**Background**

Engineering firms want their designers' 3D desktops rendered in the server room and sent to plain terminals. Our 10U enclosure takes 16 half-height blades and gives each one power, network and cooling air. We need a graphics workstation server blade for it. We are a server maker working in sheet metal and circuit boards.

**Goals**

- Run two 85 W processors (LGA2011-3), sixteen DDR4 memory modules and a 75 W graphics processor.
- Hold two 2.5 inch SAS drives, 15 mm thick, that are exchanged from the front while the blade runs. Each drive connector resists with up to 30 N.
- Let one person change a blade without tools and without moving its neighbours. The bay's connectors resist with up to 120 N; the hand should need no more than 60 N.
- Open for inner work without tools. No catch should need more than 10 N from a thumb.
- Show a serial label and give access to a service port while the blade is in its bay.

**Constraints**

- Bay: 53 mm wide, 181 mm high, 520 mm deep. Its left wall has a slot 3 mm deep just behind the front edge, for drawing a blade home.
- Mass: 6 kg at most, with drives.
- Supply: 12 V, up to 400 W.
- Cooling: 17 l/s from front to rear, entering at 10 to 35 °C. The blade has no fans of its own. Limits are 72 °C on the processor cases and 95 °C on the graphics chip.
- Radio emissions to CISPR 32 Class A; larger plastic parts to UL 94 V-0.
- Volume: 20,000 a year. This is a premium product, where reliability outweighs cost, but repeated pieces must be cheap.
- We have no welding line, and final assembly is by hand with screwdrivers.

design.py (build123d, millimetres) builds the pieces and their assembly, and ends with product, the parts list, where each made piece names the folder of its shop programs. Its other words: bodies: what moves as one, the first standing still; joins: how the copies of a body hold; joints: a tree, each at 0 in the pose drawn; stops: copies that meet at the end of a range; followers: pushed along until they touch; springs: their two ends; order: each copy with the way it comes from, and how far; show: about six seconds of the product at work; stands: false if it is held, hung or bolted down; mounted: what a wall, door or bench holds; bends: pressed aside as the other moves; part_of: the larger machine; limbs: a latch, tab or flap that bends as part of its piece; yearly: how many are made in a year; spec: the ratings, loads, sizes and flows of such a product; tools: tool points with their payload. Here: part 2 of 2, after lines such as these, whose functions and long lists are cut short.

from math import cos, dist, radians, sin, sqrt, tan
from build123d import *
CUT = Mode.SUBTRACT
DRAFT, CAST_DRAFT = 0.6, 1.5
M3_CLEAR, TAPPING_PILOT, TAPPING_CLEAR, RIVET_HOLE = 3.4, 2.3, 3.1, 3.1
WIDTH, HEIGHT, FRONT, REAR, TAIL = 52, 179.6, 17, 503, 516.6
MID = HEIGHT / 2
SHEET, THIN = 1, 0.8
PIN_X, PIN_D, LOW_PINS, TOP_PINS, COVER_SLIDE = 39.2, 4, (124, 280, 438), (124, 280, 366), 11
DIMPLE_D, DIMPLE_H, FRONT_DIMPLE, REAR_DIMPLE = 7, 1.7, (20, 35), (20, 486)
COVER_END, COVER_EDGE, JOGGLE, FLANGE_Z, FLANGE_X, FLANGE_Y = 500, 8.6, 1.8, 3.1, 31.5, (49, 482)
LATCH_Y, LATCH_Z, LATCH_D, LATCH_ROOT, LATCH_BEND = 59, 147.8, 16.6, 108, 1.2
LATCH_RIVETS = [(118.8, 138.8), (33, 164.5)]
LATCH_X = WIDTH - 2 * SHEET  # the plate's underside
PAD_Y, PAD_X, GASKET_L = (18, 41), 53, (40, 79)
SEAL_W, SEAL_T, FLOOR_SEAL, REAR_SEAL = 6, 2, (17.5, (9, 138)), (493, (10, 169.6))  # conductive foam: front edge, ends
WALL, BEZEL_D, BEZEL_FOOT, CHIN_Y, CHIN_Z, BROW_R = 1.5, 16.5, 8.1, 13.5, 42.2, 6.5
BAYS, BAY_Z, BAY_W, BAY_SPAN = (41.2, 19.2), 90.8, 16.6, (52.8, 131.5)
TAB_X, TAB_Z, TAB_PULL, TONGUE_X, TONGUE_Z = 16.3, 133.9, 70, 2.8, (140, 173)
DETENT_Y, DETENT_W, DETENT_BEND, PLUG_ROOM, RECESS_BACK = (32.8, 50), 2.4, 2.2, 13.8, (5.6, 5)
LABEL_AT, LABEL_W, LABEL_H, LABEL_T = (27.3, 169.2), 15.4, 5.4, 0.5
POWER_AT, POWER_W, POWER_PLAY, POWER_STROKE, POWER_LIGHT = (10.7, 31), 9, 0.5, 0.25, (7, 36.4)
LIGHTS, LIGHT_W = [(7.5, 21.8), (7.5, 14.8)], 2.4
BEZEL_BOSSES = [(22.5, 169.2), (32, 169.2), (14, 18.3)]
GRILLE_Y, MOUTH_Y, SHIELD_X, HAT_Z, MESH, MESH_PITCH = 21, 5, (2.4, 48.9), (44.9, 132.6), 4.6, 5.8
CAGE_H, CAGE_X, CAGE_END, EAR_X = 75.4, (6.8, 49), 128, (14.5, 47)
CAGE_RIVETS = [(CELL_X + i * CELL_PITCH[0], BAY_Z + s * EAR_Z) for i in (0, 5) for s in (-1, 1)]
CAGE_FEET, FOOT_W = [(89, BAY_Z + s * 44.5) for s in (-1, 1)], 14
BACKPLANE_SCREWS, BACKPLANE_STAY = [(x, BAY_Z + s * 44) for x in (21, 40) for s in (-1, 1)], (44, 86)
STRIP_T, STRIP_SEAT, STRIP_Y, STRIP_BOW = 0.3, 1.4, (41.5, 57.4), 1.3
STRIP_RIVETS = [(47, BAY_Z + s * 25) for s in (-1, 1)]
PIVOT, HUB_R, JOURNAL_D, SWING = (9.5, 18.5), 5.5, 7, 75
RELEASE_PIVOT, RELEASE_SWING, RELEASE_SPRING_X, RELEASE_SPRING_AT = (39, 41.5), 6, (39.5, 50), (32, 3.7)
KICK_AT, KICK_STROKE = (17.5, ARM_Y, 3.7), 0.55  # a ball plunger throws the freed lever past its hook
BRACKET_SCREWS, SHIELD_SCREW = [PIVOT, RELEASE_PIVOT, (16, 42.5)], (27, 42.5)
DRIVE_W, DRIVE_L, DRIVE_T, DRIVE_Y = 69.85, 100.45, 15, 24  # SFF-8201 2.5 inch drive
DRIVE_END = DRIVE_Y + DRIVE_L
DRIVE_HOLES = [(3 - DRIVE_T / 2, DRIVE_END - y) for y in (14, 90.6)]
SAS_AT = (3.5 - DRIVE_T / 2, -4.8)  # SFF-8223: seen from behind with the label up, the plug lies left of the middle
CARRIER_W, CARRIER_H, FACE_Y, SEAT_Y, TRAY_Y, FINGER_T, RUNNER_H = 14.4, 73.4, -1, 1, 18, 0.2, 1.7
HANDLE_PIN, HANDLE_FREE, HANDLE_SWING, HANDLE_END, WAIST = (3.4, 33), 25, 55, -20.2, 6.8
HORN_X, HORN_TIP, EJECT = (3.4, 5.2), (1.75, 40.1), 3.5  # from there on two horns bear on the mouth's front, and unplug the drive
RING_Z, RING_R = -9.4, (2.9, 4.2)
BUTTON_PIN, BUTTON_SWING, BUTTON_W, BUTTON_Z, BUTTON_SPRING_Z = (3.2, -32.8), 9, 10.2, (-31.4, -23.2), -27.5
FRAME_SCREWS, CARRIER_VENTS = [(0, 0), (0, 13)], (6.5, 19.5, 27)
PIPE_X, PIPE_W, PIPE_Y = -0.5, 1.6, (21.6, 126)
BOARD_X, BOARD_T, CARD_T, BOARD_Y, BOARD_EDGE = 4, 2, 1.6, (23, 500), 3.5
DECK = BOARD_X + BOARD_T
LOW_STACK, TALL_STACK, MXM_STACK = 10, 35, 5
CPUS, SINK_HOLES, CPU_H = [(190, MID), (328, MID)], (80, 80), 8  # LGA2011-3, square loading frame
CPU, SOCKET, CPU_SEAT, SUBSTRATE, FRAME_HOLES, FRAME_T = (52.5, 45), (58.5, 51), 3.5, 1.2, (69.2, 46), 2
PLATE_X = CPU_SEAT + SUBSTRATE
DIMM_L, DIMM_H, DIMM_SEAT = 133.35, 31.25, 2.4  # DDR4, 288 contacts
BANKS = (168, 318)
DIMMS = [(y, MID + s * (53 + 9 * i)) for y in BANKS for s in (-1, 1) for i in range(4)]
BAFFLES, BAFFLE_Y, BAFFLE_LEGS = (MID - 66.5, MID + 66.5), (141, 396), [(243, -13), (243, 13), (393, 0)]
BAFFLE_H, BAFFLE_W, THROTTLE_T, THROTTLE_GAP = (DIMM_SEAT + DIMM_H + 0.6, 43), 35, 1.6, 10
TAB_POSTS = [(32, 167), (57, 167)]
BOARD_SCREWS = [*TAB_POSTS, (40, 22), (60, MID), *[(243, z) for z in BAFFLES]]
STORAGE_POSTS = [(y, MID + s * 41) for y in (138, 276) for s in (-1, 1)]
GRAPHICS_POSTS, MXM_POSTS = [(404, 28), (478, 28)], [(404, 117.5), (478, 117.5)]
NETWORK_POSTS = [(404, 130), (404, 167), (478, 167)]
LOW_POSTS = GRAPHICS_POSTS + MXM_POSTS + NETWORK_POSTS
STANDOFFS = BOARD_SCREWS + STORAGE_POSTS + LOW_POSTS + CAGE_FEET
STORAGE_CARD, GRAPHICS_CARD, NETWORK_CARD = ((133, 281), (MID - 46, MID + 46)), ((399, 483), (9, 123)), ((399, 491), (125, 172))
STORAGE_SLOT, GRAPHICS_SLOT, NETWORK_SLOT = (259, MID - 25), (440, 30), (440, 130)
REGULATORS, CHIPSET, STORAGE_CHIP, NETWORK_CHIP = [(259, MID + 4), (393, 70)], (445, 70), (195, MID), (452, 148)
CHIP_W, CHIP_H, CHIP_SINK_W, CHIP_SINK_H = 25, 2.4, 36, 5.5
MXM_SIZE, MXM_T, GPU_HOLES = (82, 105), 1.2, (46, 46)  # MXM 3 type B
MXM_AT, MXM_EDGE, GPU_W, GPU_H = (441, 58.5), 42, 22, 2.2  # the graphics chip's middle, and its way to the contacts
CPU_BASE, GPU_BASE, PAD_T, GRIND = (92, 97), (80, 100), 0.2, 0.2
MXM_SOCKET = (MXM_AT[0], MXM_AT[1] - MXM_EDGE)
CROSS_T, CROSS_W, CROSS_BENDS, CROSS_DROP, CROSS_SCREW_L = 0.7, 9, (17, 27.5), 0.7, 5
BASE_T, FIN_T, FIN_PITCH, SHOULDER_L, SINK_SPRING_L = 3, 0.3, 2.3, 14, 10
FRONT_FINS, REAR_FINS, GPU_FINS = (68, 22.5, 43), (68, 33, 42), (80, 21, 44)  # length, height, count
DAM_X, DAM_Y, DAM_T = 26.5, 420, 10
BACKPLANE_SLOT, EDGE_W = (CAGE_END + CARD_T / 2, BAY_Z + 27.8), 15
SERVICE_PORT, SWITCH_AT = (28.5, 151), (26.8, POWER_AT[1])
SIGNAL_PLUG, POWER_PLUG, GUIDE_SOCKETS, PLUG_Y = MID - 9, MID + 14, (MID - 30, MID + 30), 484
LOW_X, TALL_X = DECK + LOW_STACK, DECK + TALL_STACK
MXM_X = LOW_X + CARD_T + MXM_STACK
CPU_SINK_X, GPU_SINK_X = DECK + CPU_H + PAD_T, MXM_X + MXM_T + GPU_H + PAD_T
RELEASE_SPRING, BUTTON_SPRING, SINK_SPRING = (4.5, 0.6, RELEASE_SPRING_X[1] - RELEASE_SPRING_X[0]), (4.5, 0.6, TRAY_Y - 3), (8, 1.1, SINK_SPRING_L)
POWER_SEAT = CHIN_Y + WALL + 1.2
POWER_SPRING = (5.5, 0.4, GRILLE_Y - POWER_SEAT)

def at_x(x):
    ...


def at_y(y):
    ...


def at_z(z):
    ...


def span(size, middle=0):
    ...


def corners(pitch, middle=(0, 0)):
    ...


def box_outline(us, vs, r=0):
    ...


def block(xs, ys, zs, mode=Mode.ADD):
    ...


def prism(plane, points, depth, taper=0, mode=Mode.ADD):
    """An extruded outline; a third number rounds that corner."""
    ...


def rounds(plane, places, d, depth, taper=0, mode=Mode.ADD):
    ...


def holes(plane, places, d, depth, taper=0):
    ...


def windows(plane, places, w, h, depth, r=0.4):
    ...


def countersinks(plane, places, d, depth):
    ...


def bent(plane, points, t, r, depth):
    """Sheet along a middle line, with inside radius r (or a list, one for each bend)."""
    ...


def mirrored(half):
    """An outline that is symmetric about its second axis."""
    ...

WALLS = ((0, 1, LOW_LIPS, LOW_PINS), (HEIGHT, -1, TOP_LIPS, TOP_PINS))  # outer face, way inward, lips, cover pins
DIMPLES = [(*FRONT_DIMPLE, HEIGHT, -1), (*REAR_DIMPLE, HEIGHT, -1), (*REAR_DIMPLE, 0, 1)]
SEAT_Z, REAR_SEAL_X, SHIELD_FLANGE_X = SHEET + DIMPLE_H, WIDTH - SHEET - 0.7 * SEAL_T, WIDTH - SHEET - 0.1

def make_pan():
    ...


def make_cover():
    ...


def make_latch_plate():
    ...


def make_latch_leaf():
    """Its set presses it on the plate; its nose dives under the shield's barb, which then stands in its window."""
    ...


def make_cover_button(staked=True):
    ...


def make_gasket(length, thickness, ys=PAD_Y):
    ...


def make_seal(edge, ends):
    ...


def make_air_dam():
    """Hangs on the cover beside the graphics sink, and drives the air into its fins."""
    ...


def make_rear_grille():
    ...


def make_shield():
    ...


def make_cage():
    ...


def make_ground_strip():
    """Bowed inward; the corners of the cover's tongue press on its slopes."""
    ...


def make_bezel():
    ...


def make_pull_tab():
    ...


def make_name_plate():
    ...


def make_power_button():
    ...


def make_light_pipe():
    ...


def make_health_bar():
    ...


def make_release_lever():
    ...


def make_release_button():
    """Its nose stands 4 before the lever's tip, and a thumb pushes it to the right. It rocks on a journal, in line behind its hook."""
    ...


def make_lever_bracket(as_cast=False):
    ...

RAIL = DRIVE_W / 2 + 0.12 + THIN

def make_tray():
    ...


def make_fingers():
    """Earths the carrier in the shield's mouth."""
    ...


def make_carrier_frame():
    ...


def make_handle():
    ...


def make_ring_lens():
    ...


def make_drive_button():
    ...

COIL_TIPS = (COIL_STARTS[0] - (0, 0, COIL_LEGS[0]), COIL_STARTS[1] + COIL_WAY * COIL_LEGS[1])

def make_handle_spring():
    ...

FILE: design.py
def make_drive_pipe():  # leads the backplane's light to the ring
    (y, end), w, z = PIPE_Y, PIPE_W, -RAIL
    with BuildPart() as pipe:
        prism(at_x(PIPE_X - w / 2), [(end, z), (y + w, z), (y + w, RING_Z - w / 2), (y + 0.4, RING_Z + w / 2), (y, RING_Z + w / 2), (y, z - 0.3), (y + w - 0.4, z - 1.5), (end - 6, z - 1.5), (end, z - 1)], w)
    return pipe.part

def make_coil(outer, wire, length):
    with BuildPart() as coil:
        rounds(at_z(0), [(0, 0)], outer, length)
        holes(at_z(0), [(0, 0)], outer - 2 * wire, length)
    return coil.part


# Boards and cooling. Each lies in its own x, y, which are the blade's y, z.
SOCKET_SCREWS = [place for cpu in CPUS for place in corners(FRAME_HOLES, cpu)]


def make_system_board():
    (front, rear), low, high = BOARD_Y, BOARD_EDGE, HEIGHT - BOARD_EDGE
    with BuildPart() as board:
        prism(at_z(0), [(front, 12), (52, 12, 2), (52, low), (rear, low), (rear, high), (front, high)], BOARD_T)
        holes(at_z(0), STANDOFFS, 3.2, BOARD_T)  # screwed from above
        holes(at_z(0), [(y, z + dz) for z in BAFFLES for y, dz in BAFFLE_LEGS], 3, BOARD_T)
        holes(at_z(0), SOCKET_SCREWS, 4.3, BOARD_T)
    return board.part


def make_card(size, posts):
    with BuildPart() as card:
        prism(at_z(0), box_outline(*size, 2), CARD_T)
        holes(at_z(0), posts, 3.2, CARD_T)
    return card.part


def make_storage_card():
    return make_card(STORAGE_CARD, STORAGE_POSTS)


def make_graphics_card():
    return make_card(GRAPHICS_CARD, GRAPHICS_POSTS + MXM_POSTS)


def make_network_card():
    return make_card(NETWORK_CARD, NETWORK_POSTS)


def make_backplane():
    """In the blade's x, z. Its edge fingers go into a slot on the system board."""
    (low, high), (a, b), tip = span(95, BAY_Z), span(EDGE_W, BACKPLANE_SLOT[1]), DECK + 2
    with BuildPart() as board:
        prism(at_z(0), [(10.5, low), (48, low), (48, high), (15.5, high), (15.5, b, 0.5), (tip, b), (tip, a), (15.5, a, 1), (15.5, a - 2.6, 1), (10.5, a - 2.6)], CARD_T)
        windows(at_z(0), [(27, z) for z in span(23, BAY_Z - 8)], 10, 18, CARD_T, 3)
        holes(at_z(0), [*BACKPLANE_SCREWS, BACKPLANE_STAY], 3.2, CARD_T)
    return board.part


def make_sink_base(size, pitch, hole, under=0):
    """under: stock on the chip's face, which is ground flat."""
    with BuildPart() as base:
        prism(at_z(-under), box_outline(span(size[0]), span(size[1]), 4), BASE_T + under)
        if hole:
            holes(at_z(-under), corners(pitch), hole, BASE_T + under)
    return base.part


def make_cross_spring():
    """Presses behind the graphics chip and draws the sink onto it, so that the clamp doesn't bend the module."""
    (inner, outer), z, end = CROSS_BENDS, CROSS_T / 2, GPU_HOLES[0] / sqrt(2) + CROSS_W / 2
    with BuildPart() as spring:
        for turn in (45, -45):
            bent(Plane.XZ.rotated((0, 0, turn)).offset(-CROSS_W / 2), mirrored([(end, z + CROSS_DROP), (outer, z + CROSS_DROP), (inner, z)]), CROSS_T, 4 * CROSS_T, CROSS_W)
        block(span(GPU_W), span(GPU_W), (0, CROSS_T))
        holes(at_z(0), corners(GPU_HOLES), 3.2, 2)
    return spring.part


def make_fins(length, height, count):
    """Zipped plates, stacked along z; their flanges close top and bottom."""
    with BuildPart() as fins:
        block(span(length), (0, height), (0, (count - 1) * FIN_PITCH + FIN_T))
        with Locations(*[(0, height / 2, FIN_T + i * FIN_PITCH) for i in range(count - 1)]):
            Box(length, height - 2 * FIN_T, FIN_PITCH - FIN_T, align=(Align.CENTER, Align.CENTER, Align.MIN), mode=CUT)
    return fins.part


def make_chip_sink():
    with BuildPart() as sink:
        block(span(CHIP_SINK_W), span(CHIP_SINK_W), (0, 1.5))
        for i in range(11):
            block(span(CHIP_SINK_W), span(1, 3.5 * (i - 5)), (0, CHIP_SINK_H))
    return sink.part


def make_baffle():
    """Lies over a row of memory, and shuts the way above it. A wall between the banks throttles the row, and sends the air through the processors' sinks."""
    roof, top = BAFFLE_H
    with BuildPart() as baffle:
        prism(at_z(roof), box_outline(BAFFLE_Y, span(BAFFLE_W), 3), top - roof, DRAFT)
        for ys in ((BAFFLE_Y[0] + 1.7, 266), (267.2, BAFFLE_Y[1] - 1.7)):
            prism(at_z(top), box_outline(ys, span(BAFFLE_W - 3.4), 1.5), roof + 1.6 - top, DRAFT, CUT)
        for y, z in BAFFLE_LEGS:
            prism(at_z(roof), box_outline(span(3.9, y), span(5.6, z), 1), -roof, DRAFT)
        prism(at_z(roof), box_outline(span(THROTTLE_T, sum(BANKS) / 2), span(BAFFLE_W)), THROTTLE_GAP - roof, DRAFT)
        rounds(at_z(0), BAFFLE_LEGS, 2.8, -BOARD_T - 0.5)
        rounds(at_z(roof + 1), [(y, 0) for y in span(200, sum(BAFFLE_Y) / 2)], 2.4, WIDTH - SHEET - DECK - roof - 1.1, DRAFT)  # the cover holds it down by these
    return baffle.part


# Bought parts
def make_screw(d, length, head, k, sunk=False):
    with BuildPart() as screw:
        if sunk:
            rounds(at_z(0), [(0, 0)], head, -k, 45)
        else:
            rounds(at_z(0), [(0, 0)], head, k)
            fillet(screw.edges().group_by(Axis.Z)[-1], 0.6 * k)
        rounds(at_z(0), [(0, 0)], d, -length)
        with BuildSketch(at_z(0 if sunk else k)):
            RegularPolygon(0.38 * d, 6)
        extrude(amount=-0.4 * d, mode=CUT)
    return screw.part


def make_rivet(grip, flush=False):
    """Semi-tubular rivet of 3, as set."""
    with BuildPart() as rivet:
        rounds(at_z(0), [(0, 0)], *((RIVET_HOLE + 1.4, -0.7, 45) if flush else (5.4, 0.6, 35)))
        rounds(at_z(0), [(0, 0)], 3, -grip)
        rounds(at_z(-grip), [(0, 0)], 4.6, -0.6)
        holes(at_z(-grip - 0.6), [(0, 0)], 2, 1.2)
    return rivet.part


def make_cover_pin():
    with BuildPart() as pin:
        add(make_rivet(SHEET))
        block(span(6), span(6), (0, 1), CUT)
        rounds(at_z(0), [(0, 0)], PIN_D, FLANGE_Z - 0.1)
    return pin.part


def make_pin(d, length, bore=0):
    with BuildPart() as pin:
        rounds(at_z(0), [(0, 0)], d, length)
        if bore:
            holes(at_z(0), [(0, 0)], bore, length)
    return pin.part


def make_post(length):
    with BuildPart() as post:
        with BuildSketch():
            RegularPolygon(2.75, 6, major_radius=False)
        extrude(amount=length)
        rounds(at_z(0), [(0, 0)], 3, -6)
        holes(at_z(length), [(0, 0)], 3, -min(6, length - 1.5))
    return post.part


def make_shoulder_screw(shoulder, length, head, k, d, thread):
    with BuildPart() as screw:
        add(make_screw(shoulder, length, head, k).moved(Pos(0, 0, length)))
        rounds(at_z(0), [(0, 0)], d, -thread)
    return screw.part


def make_plunger_body():
    with BuildPart() as body:
        rounds(at_z(0.1), [(0, 0)], 3.6, 0.6)
        rounds(at_z(0.1), [(0, 0)], 3, 4)
        holes(at_z(0), [(0, 0)], 2.5, 3.5)
    return body.part


def make_plunger_ball():
    with BuildPart() as ball:
        with Locations((0, 0, 1.2)):
            Sphere(1.2)
    return ball.part


def make_pad(size):
    with BuildPart() as film:
        block(span(size[0]), span(size[1]), (0, PAD_T))
    return film.part


def make_drive():
    with BuildPart() as drive:
        prism(at_x(-DRIVE_T / 2), box_outline((DRIVE_Y, DRIVE_END), span(DRIVE_W), 1.5), DRIVE_T)
        block((-DRIVE_T / 2, SAS_AT[0] + 3), (DRIVE_END - 5, DRIVE_END), span(43, SAS_AT[1]), CUT)
        prism(at_z(SAS_AT[1] - 16.7), [(SAS_AT[0] + u, DRIVE_END + v) for u, v in mirrored([(0.6, -5), (0.6, -0.8), (0.3, -0.3)])], 33.4)  # SFF-8482 plug
        for way in (-1, 1):
            holes(at_z(way * DRIVE_W / 2), DRIVE_HOLES, 3, -way * 4.5)
            holes(at_x(-DRIVE_T / 2), [(y, way * 30.86) for _, y in DRIVE_HOLES], 3, 3)
    return drive.part


def make_sas_socket():
    h = CAGE_END - DRIVE_END + 4.7
    with BuildPart() as socket:
        block(span(5), span(42), (0, h - 1))
        prism(at_z(h - 1), box_outline(span(5), span(42)), 1, 30)
        block(span(1.4), span(33.8), (h - 5, h), CUT)
        prism(at_z(h), box_outline(span(3.2), span(35.6)), -0.9, 45, CUT)
    return socket.part

def make_slot(size, height, slot, depth, level=None):
    """A connector's housing, with its slot in the top, or in the rear face at a level."""
    with BuildPart() as housing:
        block(span(size[0]), span(size[1]), (0, height))
        if level is None:
            block(span(slot[0]), span(slot[1]), (height - depth, height), CUT)
            prism(at_z(height), box_outline(span(slot[0] + 2), span(slot[1] + 2)), -1.05, 45, CUT)
        else:
            block((size[0] / 2 - depth, size[0] / 2), span(slot[0]), span(slot[1], level), CUT)
    return housing.part


def make_card_plug():
    with BuildPart() as plug:
        block(span(40), span(6), (-3, 0))
        block(span(36), span(1.6), (-7, -3))
    return plug.part


def make_guide_socket():
    with BuildPart() as socket:
        block((PLUG_Y, TAIL), span(9), (0, 10))
        holes(at_x(TAIL), [(0, 5)], 4.2, -24)
        countersinks(at_x(TAIL), [(0, 5)], 8, -1.9)
    return socket.part


def make_cpu_socket():
    with BuildPart() as socket:
        block(span(SOCKET[0]), span(SOCKET[1]), (0, PLATE_X))
        block(span(CPU[0] + 0.2), span(CPU[1] + 0.2), (CPU_SEAT, CPU_H), CUT)
        block(span(12.5), span(12.5), (0, CPU_H), CUT)  # well for capacitors
    return socket.part


def make_loading_frame():
    posts, (length, width) = corners(SINK_HOLES), SOCKET
    with BuildPart() as frame:
        prism(at_z(0), box_outline(span(SINK_HOLES[0] + 10), span(SINK_HOLES[1] + 10), 5), FRAME_T)
        block(span(length + 5), span(30), (0, PLATE_X + SHEET))
        block(span(length + 0.5), span(width + 0.5), (0, PLATE_X), CUT)
        block(span(length), span(width), (PLATE_X, PLATE_X + SHEET))
        windows(at_z(PLATE_X), [(0, 0)], CPU[0] - 5, CPU[1] - 5, SHEET)
        rounds(at_x(-length / 2), [(v, FRAME_T + 0.8) for v in span(width + 7)], 2, length)
        rounds(at_z(0), posts, 8, CPU_H + PAD_T + BASE_T + SINK_SPRING_L - SHOULDER_L)
        holes(at_z(1), posts, 4, CPU_H)
        holes(at_z(0), corners(FRAME_HOLES), 4.5, FRAME_T)
    return frame.part


def make_backplate():
    with BuildPart() as plate:
        prism(at_z(0), box_outline(span(FRAME_HOLES[0] + 12), span(FRAME_HOLES[1] + 12), 6), -FRAME_T - 0.2)
        windows(at_z(0), [(0, 0)], 26, 26, -3, 2)
        holes(at_z(0), corners(FRAME_HOLES), 4, -3)
    return plate.part


def make_chip(size, height):
    with BuildPart() as chip:
        block(span(size[0]), span(size[1]), (0, SUBSTRATE))
        block(span(size[0] - 6), span(size[1] - 6), (0, height))
    return chip.part


def make_dimm_socket():
    with BuildPart() as socket:
        block(span(142), span(6.4), (0, 20))
        block(span(DIMM_L - 4), span(6.4), (6, 20), CUT)
        block(span(DIMM_L + 0.3), span(1.5), (DIMM_SEAT, 20), CUT)
        for way in (-1, 1):  # latches
            prism(at_y(0.75), [(way * (DIMM_L / 2 + u), DIMM_SEAT + v) for u, v in ((0.15, 14.6), (-0.5, 14.6), (-0.5, 15), (0.15, 16.5))], 1.5)
    return socket.part


def make_dimm():
    with BuildPart() as dimm:
        block(span(DIMM_L), span(1.4), (0, DIMM_H))
        block(span(DIMM_L - 8), span(3.6), (6, DIMM_H - 2))
        windows(at_y(1), [(u, 16) for u in span(DIMM_L)], 4.2, 3, 2)
        windows(at_y(1), [(5.6, 0)], 1.5, 8, 2)
    return dimm.part


def make_mxm():
    with BuildPart() as module:
        block(span(MXM_SIZE[0] - 8.4), (-MXM_EDGE, 0), (0, MXM_T))
        block(span(MXM_SIZE[0]), (5 - MXM_EDGE, MXM_SIZE[1] - MXM_EDGE), (0, MXM_T))
        block(span(GPU_W), span(GPU_W), (0, MXM_T + GPU_H))
        holes(at_z(0), corners(GPU_HOLES) + [(y - MXM_AT[0], z - MXM_AT[1]) for y, z in MXM_POSTS], 3.2, MXM_T)
    return module.part


def make_switch_body():
    with BuildPart() as body:
        block((-1.8, 1.8), span(7), (0, 8))
        holes(at_x(-1.8), [(0, POWER_AT[0] - DECK)], 3.6, 1 + POWER_STROKE)
    return body.part


def on(x, place=(0, 0)):
    """Standing on a board's face at x."""
    return at_x(x).location * Pos(*place)


def facing(point, way):
    return Plane(point, z_dir=way).location


HOME = Location()
CARRIERS = [Pos(x, 0, BAY_Z) for x in BAYS]
SINK_SCREWS = [place for cpu in CPUS for place in corners(SINK_HOLES, cpu)]
CHIPS = [(DECK, REGULATORS[0]), (DECK, REGULATORS[1]), (DECK, CHIPSET), (TALL_X + CARD_T, STORAGE_CHIP), (LOW_X + CARD_T, NETWORK_CHIP)]
M3_SCREWS = [*[on(DECK, p) for p in BOARD_SCREWS], *[on(TALL_X + CARD_T, p) for p in STORAGE_POSTS], *[on(LOW_X + CARD_T, p) for p in GRAPHICS_POSTS + NETWORK_POSTS],
             *[facing((x, CAGE_END + CARD_T, z), (0, 1, 0)) for x, z in BACKPLANE_SCREWS]]
LOW_SCREWS = [*[facing((x, y, z + way * DIMPLE_H), (0, 0, -way)) for x, y, z, way in DIMPLES], *[on(MXM_X + MXM_T, p) for p in MXM_POSTS],
              facing((BACKPLANE_STAY[0], CAGE_END + CARD_T, BACKPLANE_STAY[1]), (0, 1, 0))]


def fins_on(x, place, fins):
    return Plane((x + BASE_T, place[0], place[1] + ((fins[2] - 1) * FIN_PITCH + FIN_T) / 2), x_dir=(0, 1, 0), z_dir=(0, 0, -1)).location


if __name__ == "__main__":
    standoff, cover_pin, dowel = make_pin(4.2, BOARD_X, 3), make_cover_pin(), make_pin(2, 14)
    m3_screw, low_screw, sunk_screw = make_screw(3, 5, 5.6, 2.4), make_screw(3, 4, 5.7, 1.65), make_screw(3, 6, 6.7, 1.85, True)
    bezel_screw, frame_screw, sink_screw = make_screw(2.9, 6.5, 5.5, 2.4), make_screw(2.2, 6.5, 4, 1.6), make_shoulder_screw(5, SHOULDER_L, 9, 3, 4, 5)
    cage_screw, drive_screw, socket_screw, cross_screw = make_screw(3, 6, 5.6, 2.4), make_screw(3, 4, 5.5, 1), make_screw(4, 6, 7.6, 2.2), make_shoulder_screw(3, CROSS_SCREW_L, 5.5, 1.5, 2, 2.5)
    cage_rivet, strip_rivet, light_pipe, baffle = make_rivet(SHEET + THIN), make_rivet(SHEET + STRIP_T), make_light_pipe(), make_baffle()
    tray, fingers, frame, handle, lens, drive_button = make_tray(), make_fingers(), make_carrier_frame(), make_handle(), make_ring_lens(), make_drive_button()
    handle_spring, button_spring, drive_pipe, drive = make_handle_spring(), make_coil(*BUTTON_SPRING), make_drive_pipe(), make_drive()
    cpu_socket, cpu, cpu_base, sink_spring = make_cpu_socket(), make_chip(CPU, CPU_H - CPU_SEAT), make_sink_base(CPU_BASE, SINK_HOLES, 5.5), make_coil(*SINK_SPRING)
    loading_frame, backplate, cpu_pad = make_loading_frame(), make_backplate(), make_pad((CPU[0] - 6, CPU[1] - 6))
    dimm_socket, dimm, chip, chip_sink = make_dimm_socket(), make_dimm(), make_chip((CHIP_W, CHIP_W), CHIP_H), make_chip_sink()
    low_post, tall_post, mxm_post, card_plug = make_post(LOW_STACK), make_post(TALL_STACK), make_post(MXM_STACK), make_card_plug()
    low_slot, sas_socket, guide_socket = make_slot((40, 7), LOW_STACK - 3, (36.4, 1.8), 4.5), make_sas_socket(), make_guide_socket()
    assembly = Compound(children=[
        HOME * make_pan(),  # Pan-1
        *[on(0, p) * standoff for p in STANDOFFS],  # Standoff
        HOME * make_rear_grille(),  # Rear grille-1
        on(REAR_SEAL_X, (0, REAR_SEAL[1][0])) * make_seal(*REAR_SEAL),  # Rear gasket-1
        on(SHEET, (0, FLOOR_SEAL[1][0])) * make_seal(*FLOOR_SEAL),  # Floor gasket-1
        HOME * make_cover(),  # Cover-1
        at_y(DAM_Y + DAM_T).location * make_air_dam(),  # Air dam-1
        *[facing((PIN_X, y, z + way * FLANGE_Z), (0, 0, -way)) * cover_pin for z, way, _, pins in WALLS for y in pins],  # Cover pin
        HOME * make_latch_plate(),  # Latch plate-1
        HOME * make_latch_leaf(),  # Latch leaf-1
        on(LATCH_X, (LATCH_Y, LATCH_Z)) * make_cover_button(),  # Cover button-1
        on(WIDTH, LATCH_RIVETS[0]) * make_rivet(2 * SHEET + THIN, True),  # Leaf rivet-1
        on(WIDTH, LATCH_RIVETS[1]) * make_rivet(2 * SHEET, True),  # Plate rivet-1
        *[on(WIDTH, (0, z)) * make_gasket(GASKET_L[0], PAD_X - WIDTH) for z in (8, 133.4)],  # Cover gasket
        on(CAGE_X[1] + SHEET, (0, 50.8)) * make_gasket(GASKET_L[1], PAD_X - CAGE_X[1] - SHEET),  # Cage gasket-1
        HOME * make_shield(),  # Front shield-1
        HOME * make_cage(),  # Drive cage-1
        *[at_y(GRILLE_Y).location * Pos(*p) * cage_rivet for p in CAGE_RIVETS],  # Cage rivet
        *[on(DECK + SHEET, p) * cage_screw for p in CAGE_FEET],  # Cage screw
        HOME * make_ground_strip(),  # Ground strip-1
        *[on(CAGE_X[1] + SHEET + STRIP_SEAT + STRIP_T, p) * strip_rivet for p in STRIP_RIVETS],  # Strip rivet
        HOME * make_bezel(),  # Bezel-1
        *[facing((x, GRILLE_Y + THIN, z), (0, 1, 0)) * bezel_screw for x, z in BEZEL_BOSSES],  # Bezel screw
        HOME * make_pull_tab(),  # Pull tab-1
        at_y(LABEL_T - 0.1).location * Pos(*LABEL_AT) * make_name_plate(),  # Name plate-1
        Pos(POWER_AT[0], 0, POWER_AT[1]) * make_power_button(),  # Power button-1
        facing((POWER_AT[0], POWER_SEAT, POWER_AT[1]), (0, 1, 0)) * make_coil(*POWER_SPRING),  # Power spring-1
        Pos(LIGHTS[0][0], 0, LIGHTS[0][1]) * light_pipe,  # Identity light pipe-1
        Pos(LIGHTS[1][0], 0, LIGHTS[1][1]) * light_pipe,  # Network light pipe-1
        HOME * make_health_bar(),  # Health bar-1
        HOME * make_release_lever(),  # Release lever-1
        HOME * make_release_button(),  # Release button-1
        on(RELEASE_SPRING_X[0], RELEASE_SPRING_AT) * make_coil(*RELEASE_SPRING),  # Release spring-1
        HOME * make_lever_bracket(),  # Lever bracket-1
        facing(KICK_AT, (0, 1, 0)) * make_plunger_body(),  # Kick plunger-1
        facing(KICK_AT, (0, 1, 0)) * make_plunger_ball(),  # Kick ball-1
        *[facing((*p, 0), (0, 0, -1)) * sunk_screw for p in BRACKET_SCREWS],  # Bracket screw
        facing((*SHIELD_SCREW, 0), (0, 0, -1)) * make_screw(3, 10, 6.7, 1.85, True),  # Shield screw-1
        *[bay * tray for bay in CARRIERS],  # Carrier tray
        *[bay * fingers for bay in CARRIERS],  # Carrier fingers
        *[bay * frame for bay in CARRIERS],  # Carrier frame
        *[bay * facing((x, TRAY_Y + THIN, z), (0, 1, 0)) * frame_screw for bay in CARRIERS for x, z in FRAME_SCREWS],  # Frame screw
        *[bay * handle for bay in CARRIERS],  # Carrier handle
        *[bay * at_y(SEAT_Y).location * Pos(0, RING_Z) * lens for bay in CARRIERS],  # Ring lens
        *[bay * handle_spring for bay in CARRIERS],  # Handle spring
        *[bay * drive_button for bay in CARRIERS],  # Carrier button
        *[bay * facing((0, 3, BUTTON_SPRING_Z), (0, 1, 0)) * button_spring for bay in CARRIERS],  # Button spring
        *[bay * on(-7, p) * dowel for bay in CARRIERS for p in (HANDLE_PIN, BUTTON_PIN)],  # Carrier pin
        *[bay * drive_pipe for bay in CARRIERS],  # Carrier light pipe
        *[bay * drive for bay in CARRIERS],  # Drive
        *[bay * facing((x, y, way * RAIL), (0, 0, way)) * drive_screw for bay in CARRIERS for way in (-1, 1) for x, y in DRIVE_HOLES],  # Drive screw
        at_y(CAGE_END + CARD_T).location * make_backplane(),  # Backplane-1
        *[bay * at_y(CAGE_END).location * Pos(*SAS_AT) * sas_socket for bay in CARRIERS],  # Drive connector
        on(BOARD_X) * make_system_board(),  # System board-1
        on(DECK, BACKPLANE_SLOT) * make_slot((5.6, EDGE_W + 4), 9, (CARD_T + 0.1, EDGE_W + 0.2), 7.2),  # Backplane slot-1
        on(DECK, SERVICE_PORT) * Rot(0, 0, 180) * make_slot((12, 20), 6, (17, 3.5), 6, 3),  # Service port-1
        on(DECK, SWITCH_AT) * make_switch_body(),  # Power switch-1
        facing((POWER_AT[0], BOARD_Y[0], POWER_AT[1]), (0, 1, 0)) * make_pin(3.5, 3),  # Switch plunger-1
        on(DECK, (PLUG_Y + 14, SIGNAL_PLUG)) * make_slot((28, 28), 12, (25, 9), 8, 6),  # Signal connector-1
        on(DECK, (PLUG_Y + 14, POWER_PLUG)) * make_slot((28, 16), 12, (13, 9), 10, 6),  # Power connector-1
        *[on(DECK, (0, z)) * guide_socket for z in GUIDE_SOCKETS],  # Guide socket
        *[on(DECK, p) * cpu_socket for p in CPUS],  # Processor socket
        *[on(DECK + CPU_SEAT, p) * cpu for p in CPUS],  # Processor
        *[on(DECK, p) * loading_frame for p in CPUS],  # Loading frame
        *[on(BOARD_X, p) * backplate for p in CPUS],  # Socket backplate
        *[on(DECK + FRAME_T, p) * socket_screw for p in SOCKET_SCREWS],  # Socket screw
        *[on(CPU_SINK_X - PAD_T, p) * cpu_pad for p in CPUS],  # Processor pad
        *[on(CPU_SINK_X, p) * cpu_base for p in CPUS],  # Processor sink base
        fins_on(CPU_SINK_X, CPUS[0], FRONT_FINS) * make_fins(*FRONT_FINS),  # Front sink fins-1
        fins_on(CPU_SINK_X, CPUS[1], REAR_FINS) * make_fins(*REAR_FINS),  # Rear sink fins-1
        *[on(CPU_SINK_X + BASE_T, p) * sink_spring for p in SINK_SCREWS],  # Sink spring
        *[on(CPU_SINK_X + BASE_T + SINK_SPRING_L - SHOULDER_L, p) * sink_screw for p in SINK_SCREWS],  # Sink screw
        *[on(DECK, p) * dimm_socket for p in DIMMS],  # Memory socket
        *[on(DECK + DIMM_SEAT, p) * dimm for p in DIMMS],  # Memory module
        *[on(DECK, (0, z)) * baffle for z in BAFFLES],  # Air baffle
        *[on(*place) * chip for place in CHIPS[:2]],  # Core regulator
        on(*CHIPS[2]) * chip,  # Chipset-1
        on(*CHIPS[3]) * chip,  # Storage chip-1
        on(*CHIPS[4]) * chip,  # Network chip-1
        *[on(x + CHIP_H, p) * chip_sink for x, p in CHIPS],  # Chip sink
        *[on(DECK, p) * low_slot for p in (GRAPHICS_SLOT, NETWORK_SLOT)],  # Mezzanine connector
        on(DECK, STORAGE_SLOT) * make_slot((40, 7), TALL_STACK - 3, (36.4, 1.8), 4.5),  # Storage connector-1
        *[on(x, p) * card_plug for x, p in ((TALL_X, STORAGE_SLOT), (LOW_X, GRAPHICS_SLOT), (LOW_X, NETWORK_SLOT))],  # Card plug
        *[on(DECK, p) * tall_post for p in STORAGE_POSTS],  # Tall post
        *[on(DECK, p) * low_post for p in LOW_POSTS],  # Low post
        *[on(LOW_X + CARD_T, p) * mxm_post for p in MXM_POSTS],  # Module post
        on(TALL_X) * make_storage_card(),  # Storage controller-1
        on(LOW_X) * make_network_card(),  # Network adapter-1
        on(LOW_X) * make_graphics_card(),  # Graphics mezzanine-1

        on(LOW_X + CARD_T, MXM_SOCKET) * Rot(0, 0, 90) * make_slot((8, 78), MXM_STACK + 2.2, (74, MXM_T + 0.1), 4.2, MXM_STACK + MXM_T / 2),  # Module connector-1
        on(MXM_X, MXM_AT) * make_mxm(),  # Graphics module-1
        on(GPU_SINK_X - PAD_T, MXM_AT) * make_pad((GPU_W, GPU_W)),  # Graphics pad-1
        on(GPU_SINK_X, MXM_AT) * make_sink_base(GPU_BASE, GPU_HOLES, 2),  # Graphics sink base-1
        fins_on(GPU_SINK_X, MXM_AT, GPU_FINS) * make_fins(*GPU_FINS),  # Graphics sink fins-1
        on(MXM_X, MXM_AT) * Rot(180, 0, 0) * make_cross_spring(),  # Cross spring-1
        *[on(GPU_SINK_X, p) * Rot(180, 0, 0) * cross_screw for p in corners(GPU_HOLES, MXM_AT)],  # Cross screw
        *[place * m3_screw for place in M3_SCREWS],  # Board screw
        *[place * low_screw for place in LOW_SCREWS],  # Button screw
    ])


def copies(name, count, first=1):
    return [f"{name}-{i}" for i in range(first, first + count)]


def made(material, finish, **more):
    return {"material": material, "finish": finish, **more}


def threaded(name, *threads, **more):
    return {"bought": name, "material": "steel", "finish": "zinc steel", **more,
            "threads": [{"male": male, "d": d, "pitch": pitch, "from": a, "to": b} for male, d, pitch, a, b in threads]}


def unit(name, grams, finish="black plastic", material="plastic"):
    return {"bought": name, "grams": grams, "finish": finish, "material": material}


def post(length):
    return threaded(f"male-female hexagon standoff M3 x {length} + 6", (True, 3, 0.5, [0, 0, 0], [0, 0, -6]),
                    (False, 3, 0.5, [0, 0, length], [0, 0, max(length - 6, 1.5)]), material="brass", finish="brass")


def put(names, way=(1, 0, 0), travel=60):
    return {"put": names if isinstance(names, list) else [names], "from": way, "travel": travel}


def group(name, *steps):
    return {"group": name, "steps": list(steps)}


def joint(name, kind, on_body, at, axis, travel, **more):
    return {"name": name, "type": kind, "on": on_body, "moves": name, "at": at, "axis": axis, "range": [0, travel], **more}


STEEL, BLACK, STRIP, WIRE = "galvanised steel DX51D", "PC-ABS V0", "stainless spring steel 301", "spring steel"
MADE = {
    **{name: made(STEEL, "zinc steel") for name in ("Pan", "Cover", "Rear grille", "Front shield", "Drive cage")},
    **{name: made(BLACK, "#262626 plastic") for name in ("Bezel", "Pull tab", "Air baffle")},
    **{name: made(BLACK, "#3a3a3a plastic") for name in ("Carrier frame", "Carrier handle")},
    **{name: made(STRIP, "stainless steel", flexible=True) for name in ("Latch leaf", "Ground strip", "Carrier fingers", "Cross spring")},
    **{name: made("zinc", "#c4c4c4 paint") for name in ("Release lever", "Release button")},
    **{name: made(WIRE, "steel") for name in ("Release spring", "Button spring", "Handle spring", "Sink spring", "Power spring")},
    **{name: made("FR4", "green plastic") for name in ("System board", "Backplane", "Storage controller", "Network adapter", "Graphics mezzanine")},
    **{name: made("copper", "nickel") for name in ("Processor sink base", "Graphics sink base")},
    **{name: made("aluminium 1050-H14", "nickel") for name in ("Front sink fins", "Rear sink fins", "Graphics sink fins")},
    **{name: made("foam", "#1c1c1c foam") for name in ("Cover gasket", "Cage gasket", "Floor gasket", "Rear gasket", "Air dam")},
    **{name: made("PC", "#55e030 plastic") for name in ("Health bar", "Ring lens")},
    "Identity light pipe": made("PC", "#20c0d0 plastic", folder="light_pipe"), "Network light pipe": made("PC", "#55e030 plastic", folder="light_pipe"),
    "Carrier light pipe": made("PC", "clear"), "Power button": made("PC", "#8c9088 plastic"), "Name plate": made("PC", "#606060 plastic"),
    "Latch plate": made("steel DC01", "#808080 paint"), "Cover button": made("ABS", "chrome", set=True), "Lever bracket": made("zinc", "zinc"),
    "Carrier tray": made("stainless steel 304", "stainless steel"), "Carrier button": made(BLACK, "#8f4048 plastic"),
    "Chip sink": made("aluminium 6063-T6", "black anodised aluminium"),
}
SWITCH, PLUNGER = "right-angle tactile switch 7 x 8, 1.6 N", "press-in ball plunger 3 x 4, 1.7 to 3.5 N"
BOUGHT = {
    "Standoff": {"bought": "STANDOFF M3x4"}, "Board screw": {"bought": "ISO7045 M3x5"}, "Button screw": {"bought": "ISO7380 M3x4"},
    "Bracket screw": {"bought": "ISO10642 M3x6"}, "Shield screw": {"bought": "ISO10642 M3x10"}, "Bezel screw": {"bought": "TAPPING 2.9x6.5"},
    "Frame screw": {"bought": "TAPPING 2.2x6.5"}, "Carrier pin": {"bought": "ISO2338 2x14"}, "Cage screw": {"bought": "ISO7045 M3x6"}, "Socket screw": {"bought": "ISO7380 M4x6"},
    "Drive screw": threaded("wafer head screw M3 x 4", (True, 3, 0.5, [0, 0, 0], [0, 0, -4])),
    "Cross screw": threaded("shoulder screw 3 x 5, M2", (True, 2, 0.4, [0, 0, 0], [0, 0, -2.5])),
    **{name: unit(PLUNGER, grams, "stainless steel", "steel") for name, grams in (("Kick plunger", 0.1), ("Kick ball", 0.06))},
    **{name: unit(f"phase-change thermal pad {size} x 0.2, 8 W/mK", 0.5, "grey plastic") for name, size in (("Processor pad", "46 x 39"), ("Graphics pad", "22 x 22"))},
    "Cover pin": unit("shoulder rivet 4 x 3, shank 3", 0.4, "zinc steel", "steel"),
    **{name: unit(f"semi-tubular rivet 3, grips {grip}", 0.2, "zinc steel", "steel")
       for name, grip in (("Leaf rivet", 2.8), ("Plate rivet", 2), ("Cage rivet", 1.8), ("Strip rivet", 1.3))},
    "Sink screw": threaded("shoulder screw 5 x 14, M4", (True, 4, 0.7, [0, 0, 0], [0, 0, -5])),
    "Tall post": post(TALL_STACK), "Low post": post(LOW_STACK), "Module post": post(MXM_STACK),
    "Drive": threaded("2.5 inch SAS drive, 15 mm, 7 W", *[(False, 3, 0.5, [x, y, s * DRIVE_W / 2], [x, y, s * (DRIVE_W / 2 - 4.5)]) for x, y in DRIVE_HOLES for s in (-1, 1)],
                      grams=220, material="aluminium", finish="aluminium"),
    "Loading frame": threaded("LGA2011-3 square loading frame (ILM) with load plate and levers", *[(False, 4, 0.7, [*p, 7.2], [*p, 1]) for p in corners(SINK_HOLES)], grams=95),
    "Socket backplate": threaded("LGA2011-3 backplate with insulating film", *[(False, 4, 0.7, [*p, 0], [*p, -2.2]) for p in corners(FRAME_HOLES)], grams=70),
    "Processor socket": unit("LGA2011-3 socket", 25), "Graphics module": unit("MXM 3 type B graphics module 75 W", 60, "green plastic", "FR4"),
    "Processor": unit("LGA2011-3 processor 85 W", 45, "nickel", "copper"), "Memory module": unit("DDR4 registered DIMM 3 W", 20, "green plastic", "FR4"),
    "Memory socket": unit("DDR4 DIMM socket, 288 contacts, with latches", 9), "Drive connector": unit("SFF-8482 SAS receptacle, 29 contacts", 3),
    "Core regulator": unit("12 V to 1.8 V regulator module, 60 A, loss 5 W", 8), "Chipset": unit("platform controller chip 6 W", 5),
    "Storage chip": unit("SAS RAID controller chip 6 W", 5), "Network chip": unit("dual 10 Gb Ethernet controller chip 6 W", 5),
    "Backplane slot": unit("card edge connector, 28 contacts", 2), "Service port": unit("36-pin service connector", 4, "steel"),
    "Power switch": unit(SWITCH, 0.5), "Switch plunger": unit(SWITCH, 0.1),
    "Signal connector": unit("100-pin midplane signal receptacle", 14), "Power connector": unit("two-pole midplane power receptacle 12 V 50 A", 12),
    "Guide socket": unit("press-in guide socket for a 4 mm pin", 14, "zinc", "zinc"),
    "Mezzanine connector": unit("stacking receptacle, 90 contacts, 10 mm", 4), "Storage connector": unit("stacking receptacle, 90 contacts, 35 mm", 10),
    "Card plug": unit("stacking plug, 90 contacts", 2), "Module connector": unit("MXM 3 edge connector, 5 mm", 6),
}

ON_BOARD = ["Backplane slot-1", "Service port-1", "Signal connector-1", "Power connector-1", "Chipset-1", "Storage connector-1", *copies("Processor socket", 2),
            *copies("Memory socket", 16), *copies("Core regulator", 2), *copies("Mezzanine connector", 2)]
CARDS = [("Storage controller-1", "Card plug-1", "Storage chip-1"), ("Graphics mezzanine-1", "Card plug-2", "Module connector-1"),
         ("Network adapter-1", "Card plug-3", "Network chip-1")]
SINKS = [("Front sink fins-1", "Processor sink base-1", "Processor pad-1"), ("Rear sink fins-1", "Processor sink base-2", "Processor pad-2"),
         ("Graphics sink fins-1", "Graphics sink base-1", "Graphics pad-1")]
RIVETED = [("Leaf rivet-1", "Cover-1", "Latch plate-1", "Latch leaf-1"), ("Plate rivet-1", "Cover-1", "Latch plate-1"),
           *[(rivet, "Front shield-1", "Drive cage-1") for rivet in copies("Cage rivet", 4)], *[(rivet, "Ground strip-1", "Drive cage-1") for rivet in copies("Strip rivet", 2)]]
DETENT_Z = TAB_POSTS[0][1] - 2.3 - DETENT_W / 2
LEFT, RIGHT, FORWARD, BACK, UP, DOWN = (-1, 0, 0), (1, 0, 0), (0, -1, 0), (0, 1, 0), (0, 0, 1), (0, 0, -1)

product = {
    "name": "Graphics workstation server blade", "yearly": 20000, "part_of": "blade enclosure", "stands": False, "mounted": ["Pan-1"],
    "pieces": {**{name: {"folder": name.lower().replace(" ", "_"), **piece} for name, piece in MADE.items()}, **BOUGHT},
    "bodies": {"chassis": ["Pan-1"], "release lever": ["Release lever-1"], "release button": ["Release button-1"], "pull tab": ["Pull tab-1"],
               "power button": ["Power button-1"], "plunger": ["Switch plunger-1"], "kick ball": ["Kick ball-1"],
               "cover": ["Cover-1", "Latch plate-1", "Latch leaf-1", "Cover button-1", "Leaf rivet-1", "Plate rivet-1", "Air dam-1", *copies("Cover pin", 6), *copies("Cover gasket", 2)]},
    "joins": [*[[name, "Pan-1", "press"] for name in copies("Standoff", len(STANDOFFS))], *[[name, "Cover-1", "stake"] for name in copies("Cover pin", 6)],
              *[[rivet, sheet, "stake"] for rivet, *sheets in RIVETED for sheet in sheets], ["Cover button-1", "Latch leaf-1", "stake"],
              *[[name, "Cover-1", "glue"] for name in copies("Cover gasket", 2)], ["Cage gasket-1", "Drive cage-1", "glue"], ["Name plate-1", "Bezel-1", "glue"],
              ["Floor gasket-1", "Pan-1", "glue"], ["Rear gasket-1", "Rear grille-1", "glue"], ["Air dam-1", "Cover-1", "glue"], ["Kick plunger-1", "Lever bracket-1", "press"],
              *[[film, base, "glue"] for _, base, film in SINKS],
              *[[name, "Bezel-1", "press"] for name in ("Health bar-1", "Identity light pipe-1", "Network light pipe-1")],
              *[[name, "System board-1", "solder"] for name in (*ON_BOARD, "Power switch-1", *copies("Guide socket", 2))],
              *[[name, card, "solder"] for card, *names in CARDS for name in names], *[[name, "Backplane-1", "solder"] for name in copies("Drive connector", 2)],
              *[[fins, base, "solder"] for fins, base, _ in SINKS],
              *[[*pair, "snap"] for pair in zip(copies("Memory module", 16), copies("Memory socket", 16))],
              *[[*pair, "glue"] for pair in zip(copies("Chip sink", 5), (*copies("Core regulator", 2), "Chipset-1", "Storage chip-1", "Network chip-1"))]],
    "joints": [joint("release button", "hinge", "chassis", (*RELEASE_PIVOT, 4), UP, RELEASE_SWING),
               joint("release lever", "hinge", "chassis", (*PIVOT, 4), DOWN, SWING, after={"release button": RELEASE_SWING}),
               joint("kick ball", "slide", "chassis", KICK_AT, FORWARD, KICK_STROKE),
               joint("cover", "slide", "chassis", (PIN_X, LOW_PINS[1], MID), BACK, COVER_SLIDE, after={"cover latch": LATCH_BEND}),
               joint("pull tab", "slide", "chassis", (2, *TAB_POSTS[0]), FORWARD, TAB_PULL, after={"tab detent": DETENT_BEND}, holds_by=["Pull tab-1", "Standoff-1"]),
               joint("power button", "slide", "chassis", (POWER_AT[0], CHIN_Y, POWER_AT[1]), BACK, POWER_PLAY + POWER_STROKE),
               joint("plunger", "slide", "chassis", (POWER_AT[0], BOARD_Y[0], POWER_AT[1]), BACK, POWER_STROKE)],
    "limbs": [{"name": "cover latch", "of": "Latch leaf-1", "box": [[47, 20, 130], [WIDTH, LATCH_ROOT, 160]], "at": [LATCH_X - THIN / 2, LATCH_ROOT, LATCH_Z], "axis": DOWN,
               "range": [0, LATCH_BEND], "with": ["Cover button-1"]},
              {"name": "tab detent", "of": "Pull tab-1", "box": [[0, DETENT_Y[0] - 0.5, DETENT_Z - 2], [BOARD_X, DETENT_Y[1] - 0.6, DETENT_Z + 2.5]], "at": [2, DETENT_Y[1] - 0.6, DETENT_Z],
               "axis": RIGHT, "range": [0, DETENT_BEND]}],
    "followers": [{"joint": "plunger", "between": ["Switch plunger-1", "Power button-1"], "toward": -1}, {"joint": "kick ball", "between": ["Kick ball-1", "Release lever-1"], "toward": 1}],
    "bends": [["Ground strip-1", "Cover-1"]],
    "stops": [{"joint": name, "at": at, "between": pair} for name, travel, *pairs in (
        ("release button", RELEASE_SWING, ["Release button-1", "Lever bracket-1"]), ("release lever", SWING, ["Release lever-1", "Lever bracket-1"]),
        ("cover", COVER_SLIDE, ["Cover pin-1", "Pan-1"])) for pair in pairs for at in (0, travel)]
    + [{"joint": "pull tab", "at": at, "between": ["Pull tab-1", f"Standoff-{i}"]} for at, i in ((0, 1), (TAB_PULL, 2))],
    "springs": [{"copy": "Release spring-1", "from": ["release button", (RELEASE_SPRING_X[0], *RELEASE_SPRING_AT)], "to": ["chassis", (RELEASE_SPRING_X[1], *RELEASE_SPRING_AT)]},
                {"copy": "Power spring-1", "from": ["power button", (POWER_AT[0], POWER_SEAT, POWER_AT[1])], "to": ["chassis", (POWER_AT[0], GRILLE_Y, POWER_AT[1])]}],
    "order": [
        put("Pan-1"), put(copies("Standoff", len(STANDOFFS)), LEFT, 10), put("Floor gasket-1"),
        group("release", put("Lever bracket-1"), put(["Kick plunger-1", "Kick ball-1"], FORWARD, 20), put("Release lever-1", DOWN, 10), put("Release button-1", DOWN, 10), put("Release spring-1", DOWN, 10)),
        put("@release", FORWARD, 50), put(copies("Bracket screw", 3), DOWN, 15), put("Pull tab-1"),
        group("board", put("System board-1"), put(ON_BOARD + copies("Guide socket", 2)), put(["Power switch-1", "Switch plunger-1"]), put(copies("Chip sink", 3)),
              put(copies("Processor", 2)), put(copies("Socket backplate", 2), LEFT), put(copies("Loading frame", 2)), put(copies("Socket screw", 8))),
        put("@board"), put(copies("Board screw", 6) + copies("Tall post", 4) + copies("Low post", 7)),
        put("Rear grille-1", BACK, 40), put("Button screw-2", UP, 10), put("Button screw-3", DOWN, 10), put("Rear gasket-1"),
        *[group(f"sink {i}", put(base), put(fins), put(film, LEFT)) for i, (fins, base, film) in enumerate(SINKS, 1)],
        put("@sink 1"), put("@sink 2"), put(copies("Sink spring", 8)), put(copies("Sink screw", 8)), put(copies("Memory module", 16)),
        group("bezel", put("Bezel-1"), put(["Power button-1", "Identity light pipe-1", "Network light pipe-1", "Health bar-1"], BACK, 30), put("Power spring-1", BACK, 20),
              put("Name plate-1", FORWARD, 30)),
        group("backplane", put("Backplane-1"), put(copies("Drive connector", 2), FORWARD, 10)),
        group("front", put("Drive cage-1"), put("Ground strip-1"), put(copies("Strip rivet", 2)), put("Cage gasket-1"), put("Front shield-1", FORWARD), put(copies("Cage rivet", 4), FORWARD),
              put("@bezel", FORWARD), put(copies("Bezel screw", 3), BACK, 30), put("@backplane", BACK), put([*copies("Board screw", 4, 16), "Button screw-6"], BACK, 10)),
        put("@front"), put("Button screw-1", UP, 10), put("Shield screw-1", DOWN, 15), put(copies("Cage screw", 2)), put(copies("Air baffle", 2)),
        group("storage", put("Storage controller-1"), put("Card plug-1", LEFT), put("Storage chip-1"), put("Chip sink-4")), put("@storage"),
        group("network", put("Network adapter-1"), put("Card plug-3", LEFT), put("Network chip-1"), put("Chip sink-5")), put("@network"),
        group("graphics", put("Graphics mezzanine-1"), put("Card plug-2", LEFT), put("Module connector-1")), put("@graphics"), put(copies("Board screw", 9, 7) + copies("Module post", 2)),
        group("module", put("Graphics module-1"), put("@sink 3"), put("Cross spring-1", LEFT), put(copies("Cross screw", 4), LEFT)),
        {"put": ["@module"], "path": [[0, 0, 0.1], [0, 0, 5], [40, 0, 0]]}, put(copies("Button screw", 2, 4)),
        group("cover", put("Cover-1"), put(copies("Cover pin", 3), DOWN, 10), put(copies("Cover pin", 3, 4), UP, 10), put("Latch plate-1", LEFT, 10), put("Plate rivet-1"),
              put("Latch leaf-1", LEFT, 10), put("Leaf rivet-1"), put("Cover button-1"), put(copies("Cover gasket", 2)), put("Air dam-1", LEFT)),
        {"put": ["@cover"], "path": [[0, COVER_SLIDE, 0], [8, 8, 0], [40, 0, 0]]}],
    "show": [{"move": {"power button": POWER_PLAY + POWER_STROKE}, "seconds": 0.2}, {"move": {"power button": 0}, "light": True, "seconds": 0.4},
             {"move": {"button 1": BUTTON_SWING}, "seconds": 0.2}, {"move": {"handle 1": HANDLE_FREE}, "seconds": 0.2},
             {"move": {"handle 1": HANDLE_SWING, "carrier 1": EJECT}, "seconds": 0.4}, {"move": {"carrier 1": 90}, "seconds": 0.9}, {"move": {"carrier 1": EJECT}, "seconds": 0.7},
             {"move": {"handle 1": HANDLE_FREE, "carrier 1": 0}, "seconds": 0.3}, {"move": {"handle 1": 0}, "seconds": 0.2}, {"move": {"button 1": 0}, "seconds": 0.2},
             {"move": {"tab detent": DETENT_BEND}, "seconds": 0.1}, {"move": {"pull tab": 50}, "seconds": 0.5}, {"move": {"pull tab": 0}, "seconds": 0.4}, {"move": {"tab detent": 0}, "seconds": 0.1},
             {"move": {"release button": RELEASE_SWING}, "seconds": 0.3}, {"move": {"release lever": SWING}, "seconds": 1}],
    "spec": {"size": [55.4, 517.6, 180.7], "grams": 5300, "volts": 12, "watts": 350,
             "mates": [["Drive-1", "drive 2.5"], ["Carrier tray-1", "drive 2.5 bay"], ["Memory module-1", "DIMM"]],
             "swap": {"pull": FORWARD, "grip": "Release lever-1", "release": "release button", "tools": False},
             "air": {"in": FORWARD, "watts": 350, "rise": 17, "m_s": 3}},
}

for n, x in enumerate(BAYS, 1):  # the two drive carriers
    carrier, handle, button = f"carrier {n}", f"handle {n}", f"button {n}"
    tray, fingers, frame, lever, lens, coil, key, spring, pipe, disk = (f"{name}-{n}" for name in (
        "Carrier tray", "Carrier fingers", "Carrier frame", "Carrier handle", "Ring lens", "Handle spring", "Carrier button", "Button spring", "Carrier light pipe", "Drive"))
    pins, screws, drive_screws, bay = copies("Carrier pin", 2, 2 * n - 1), copies("Frame screw", 2, 2 * n - 1), copies("Drive screw", 4, 4 * n - 3), Vector(x, 0, BAY_Z)
    product["bodies"] |= {carrier: [tray, fingers, frame, coil, spring, pipe, disk, *pins, *screws, *drive_screws], handle: [lever, lens], button: [key]}
    product["joins"] += [[lens, lever, "glue"], [pipe, tray, "glue"], *[[pin, frame, "press"] for pin in pins]]
    product["joints"] += [joint(carrier, "slide", "chassis", (x, DRIVE_Y, BAY_Z), FORWARD, DRIVE_END + 5, comes_out=True, after={button: BUTTON_SWING, handle: HANDLE_FREE}),
                          joint(button, "hinge", carrier, bay + (0, *BUTTON_PIN), LEFT, BUTTON_SWING),
                          joint(handle, "hinge", carrier, bay + (0, *HANDLE_PIN), LEFT, HANDLE_SWING, after={button: BUTTON_SWING, carrier: 3 * EJECT})]
    product["stops"] += [{"joint": name, "at": at, "between": [piece, frame]} for name, piece, swing in ((button, key, BUTTON_SWING), (handle, lever, HANDLE_SWING)) for at in (0, swing)]
    product["stops"] += [{"joint": carrier, "at": 0, "between": [tray, "Drive cage-1"]}]
    product["springs"] += [{"copy": coil, "from": [handle, bay + COIL_TIPS[0]], "to": [carrier, bay + COIL_TIPS[1]]},
                           {"copy": spring, "from": [button, bay + (0, 3, BUTTON_SPRING_Z)], "to": [carrier, bay + (0, TRAY_Y, BUTTON_SPRING_Z)]}]
    product["bends"] += [[fingers, "Front shield-1"]] + [[fingers, "Drive cage-1"]] * (n == 1)
    product["order"] += [
        group(handle, put(lever), put(lens, BACK, 20), put(coil, BACK, 20)),
        group(carrier, put(frame), put(key, BACK, 30), {"put": [f"@{handle}"], "path": [[0, 0, 3], [0, -30, 0]]}, put(pins, RIGHT, 20),
              put(spring, BACK, 20), put(fingers, BACK, 30), put(tray, BACK, 30),
              put(screws, BACK, 110), put(pipe, DOWN, 40), put(disk, RIGHT, 20), put(drive_screws[:2], DOWN, 10), put(drive_screws[2:], UP, 10)),
        put(f"@{carrier}", FORWARD, 135)]  # it goes in with its handle open, which lowers the lug
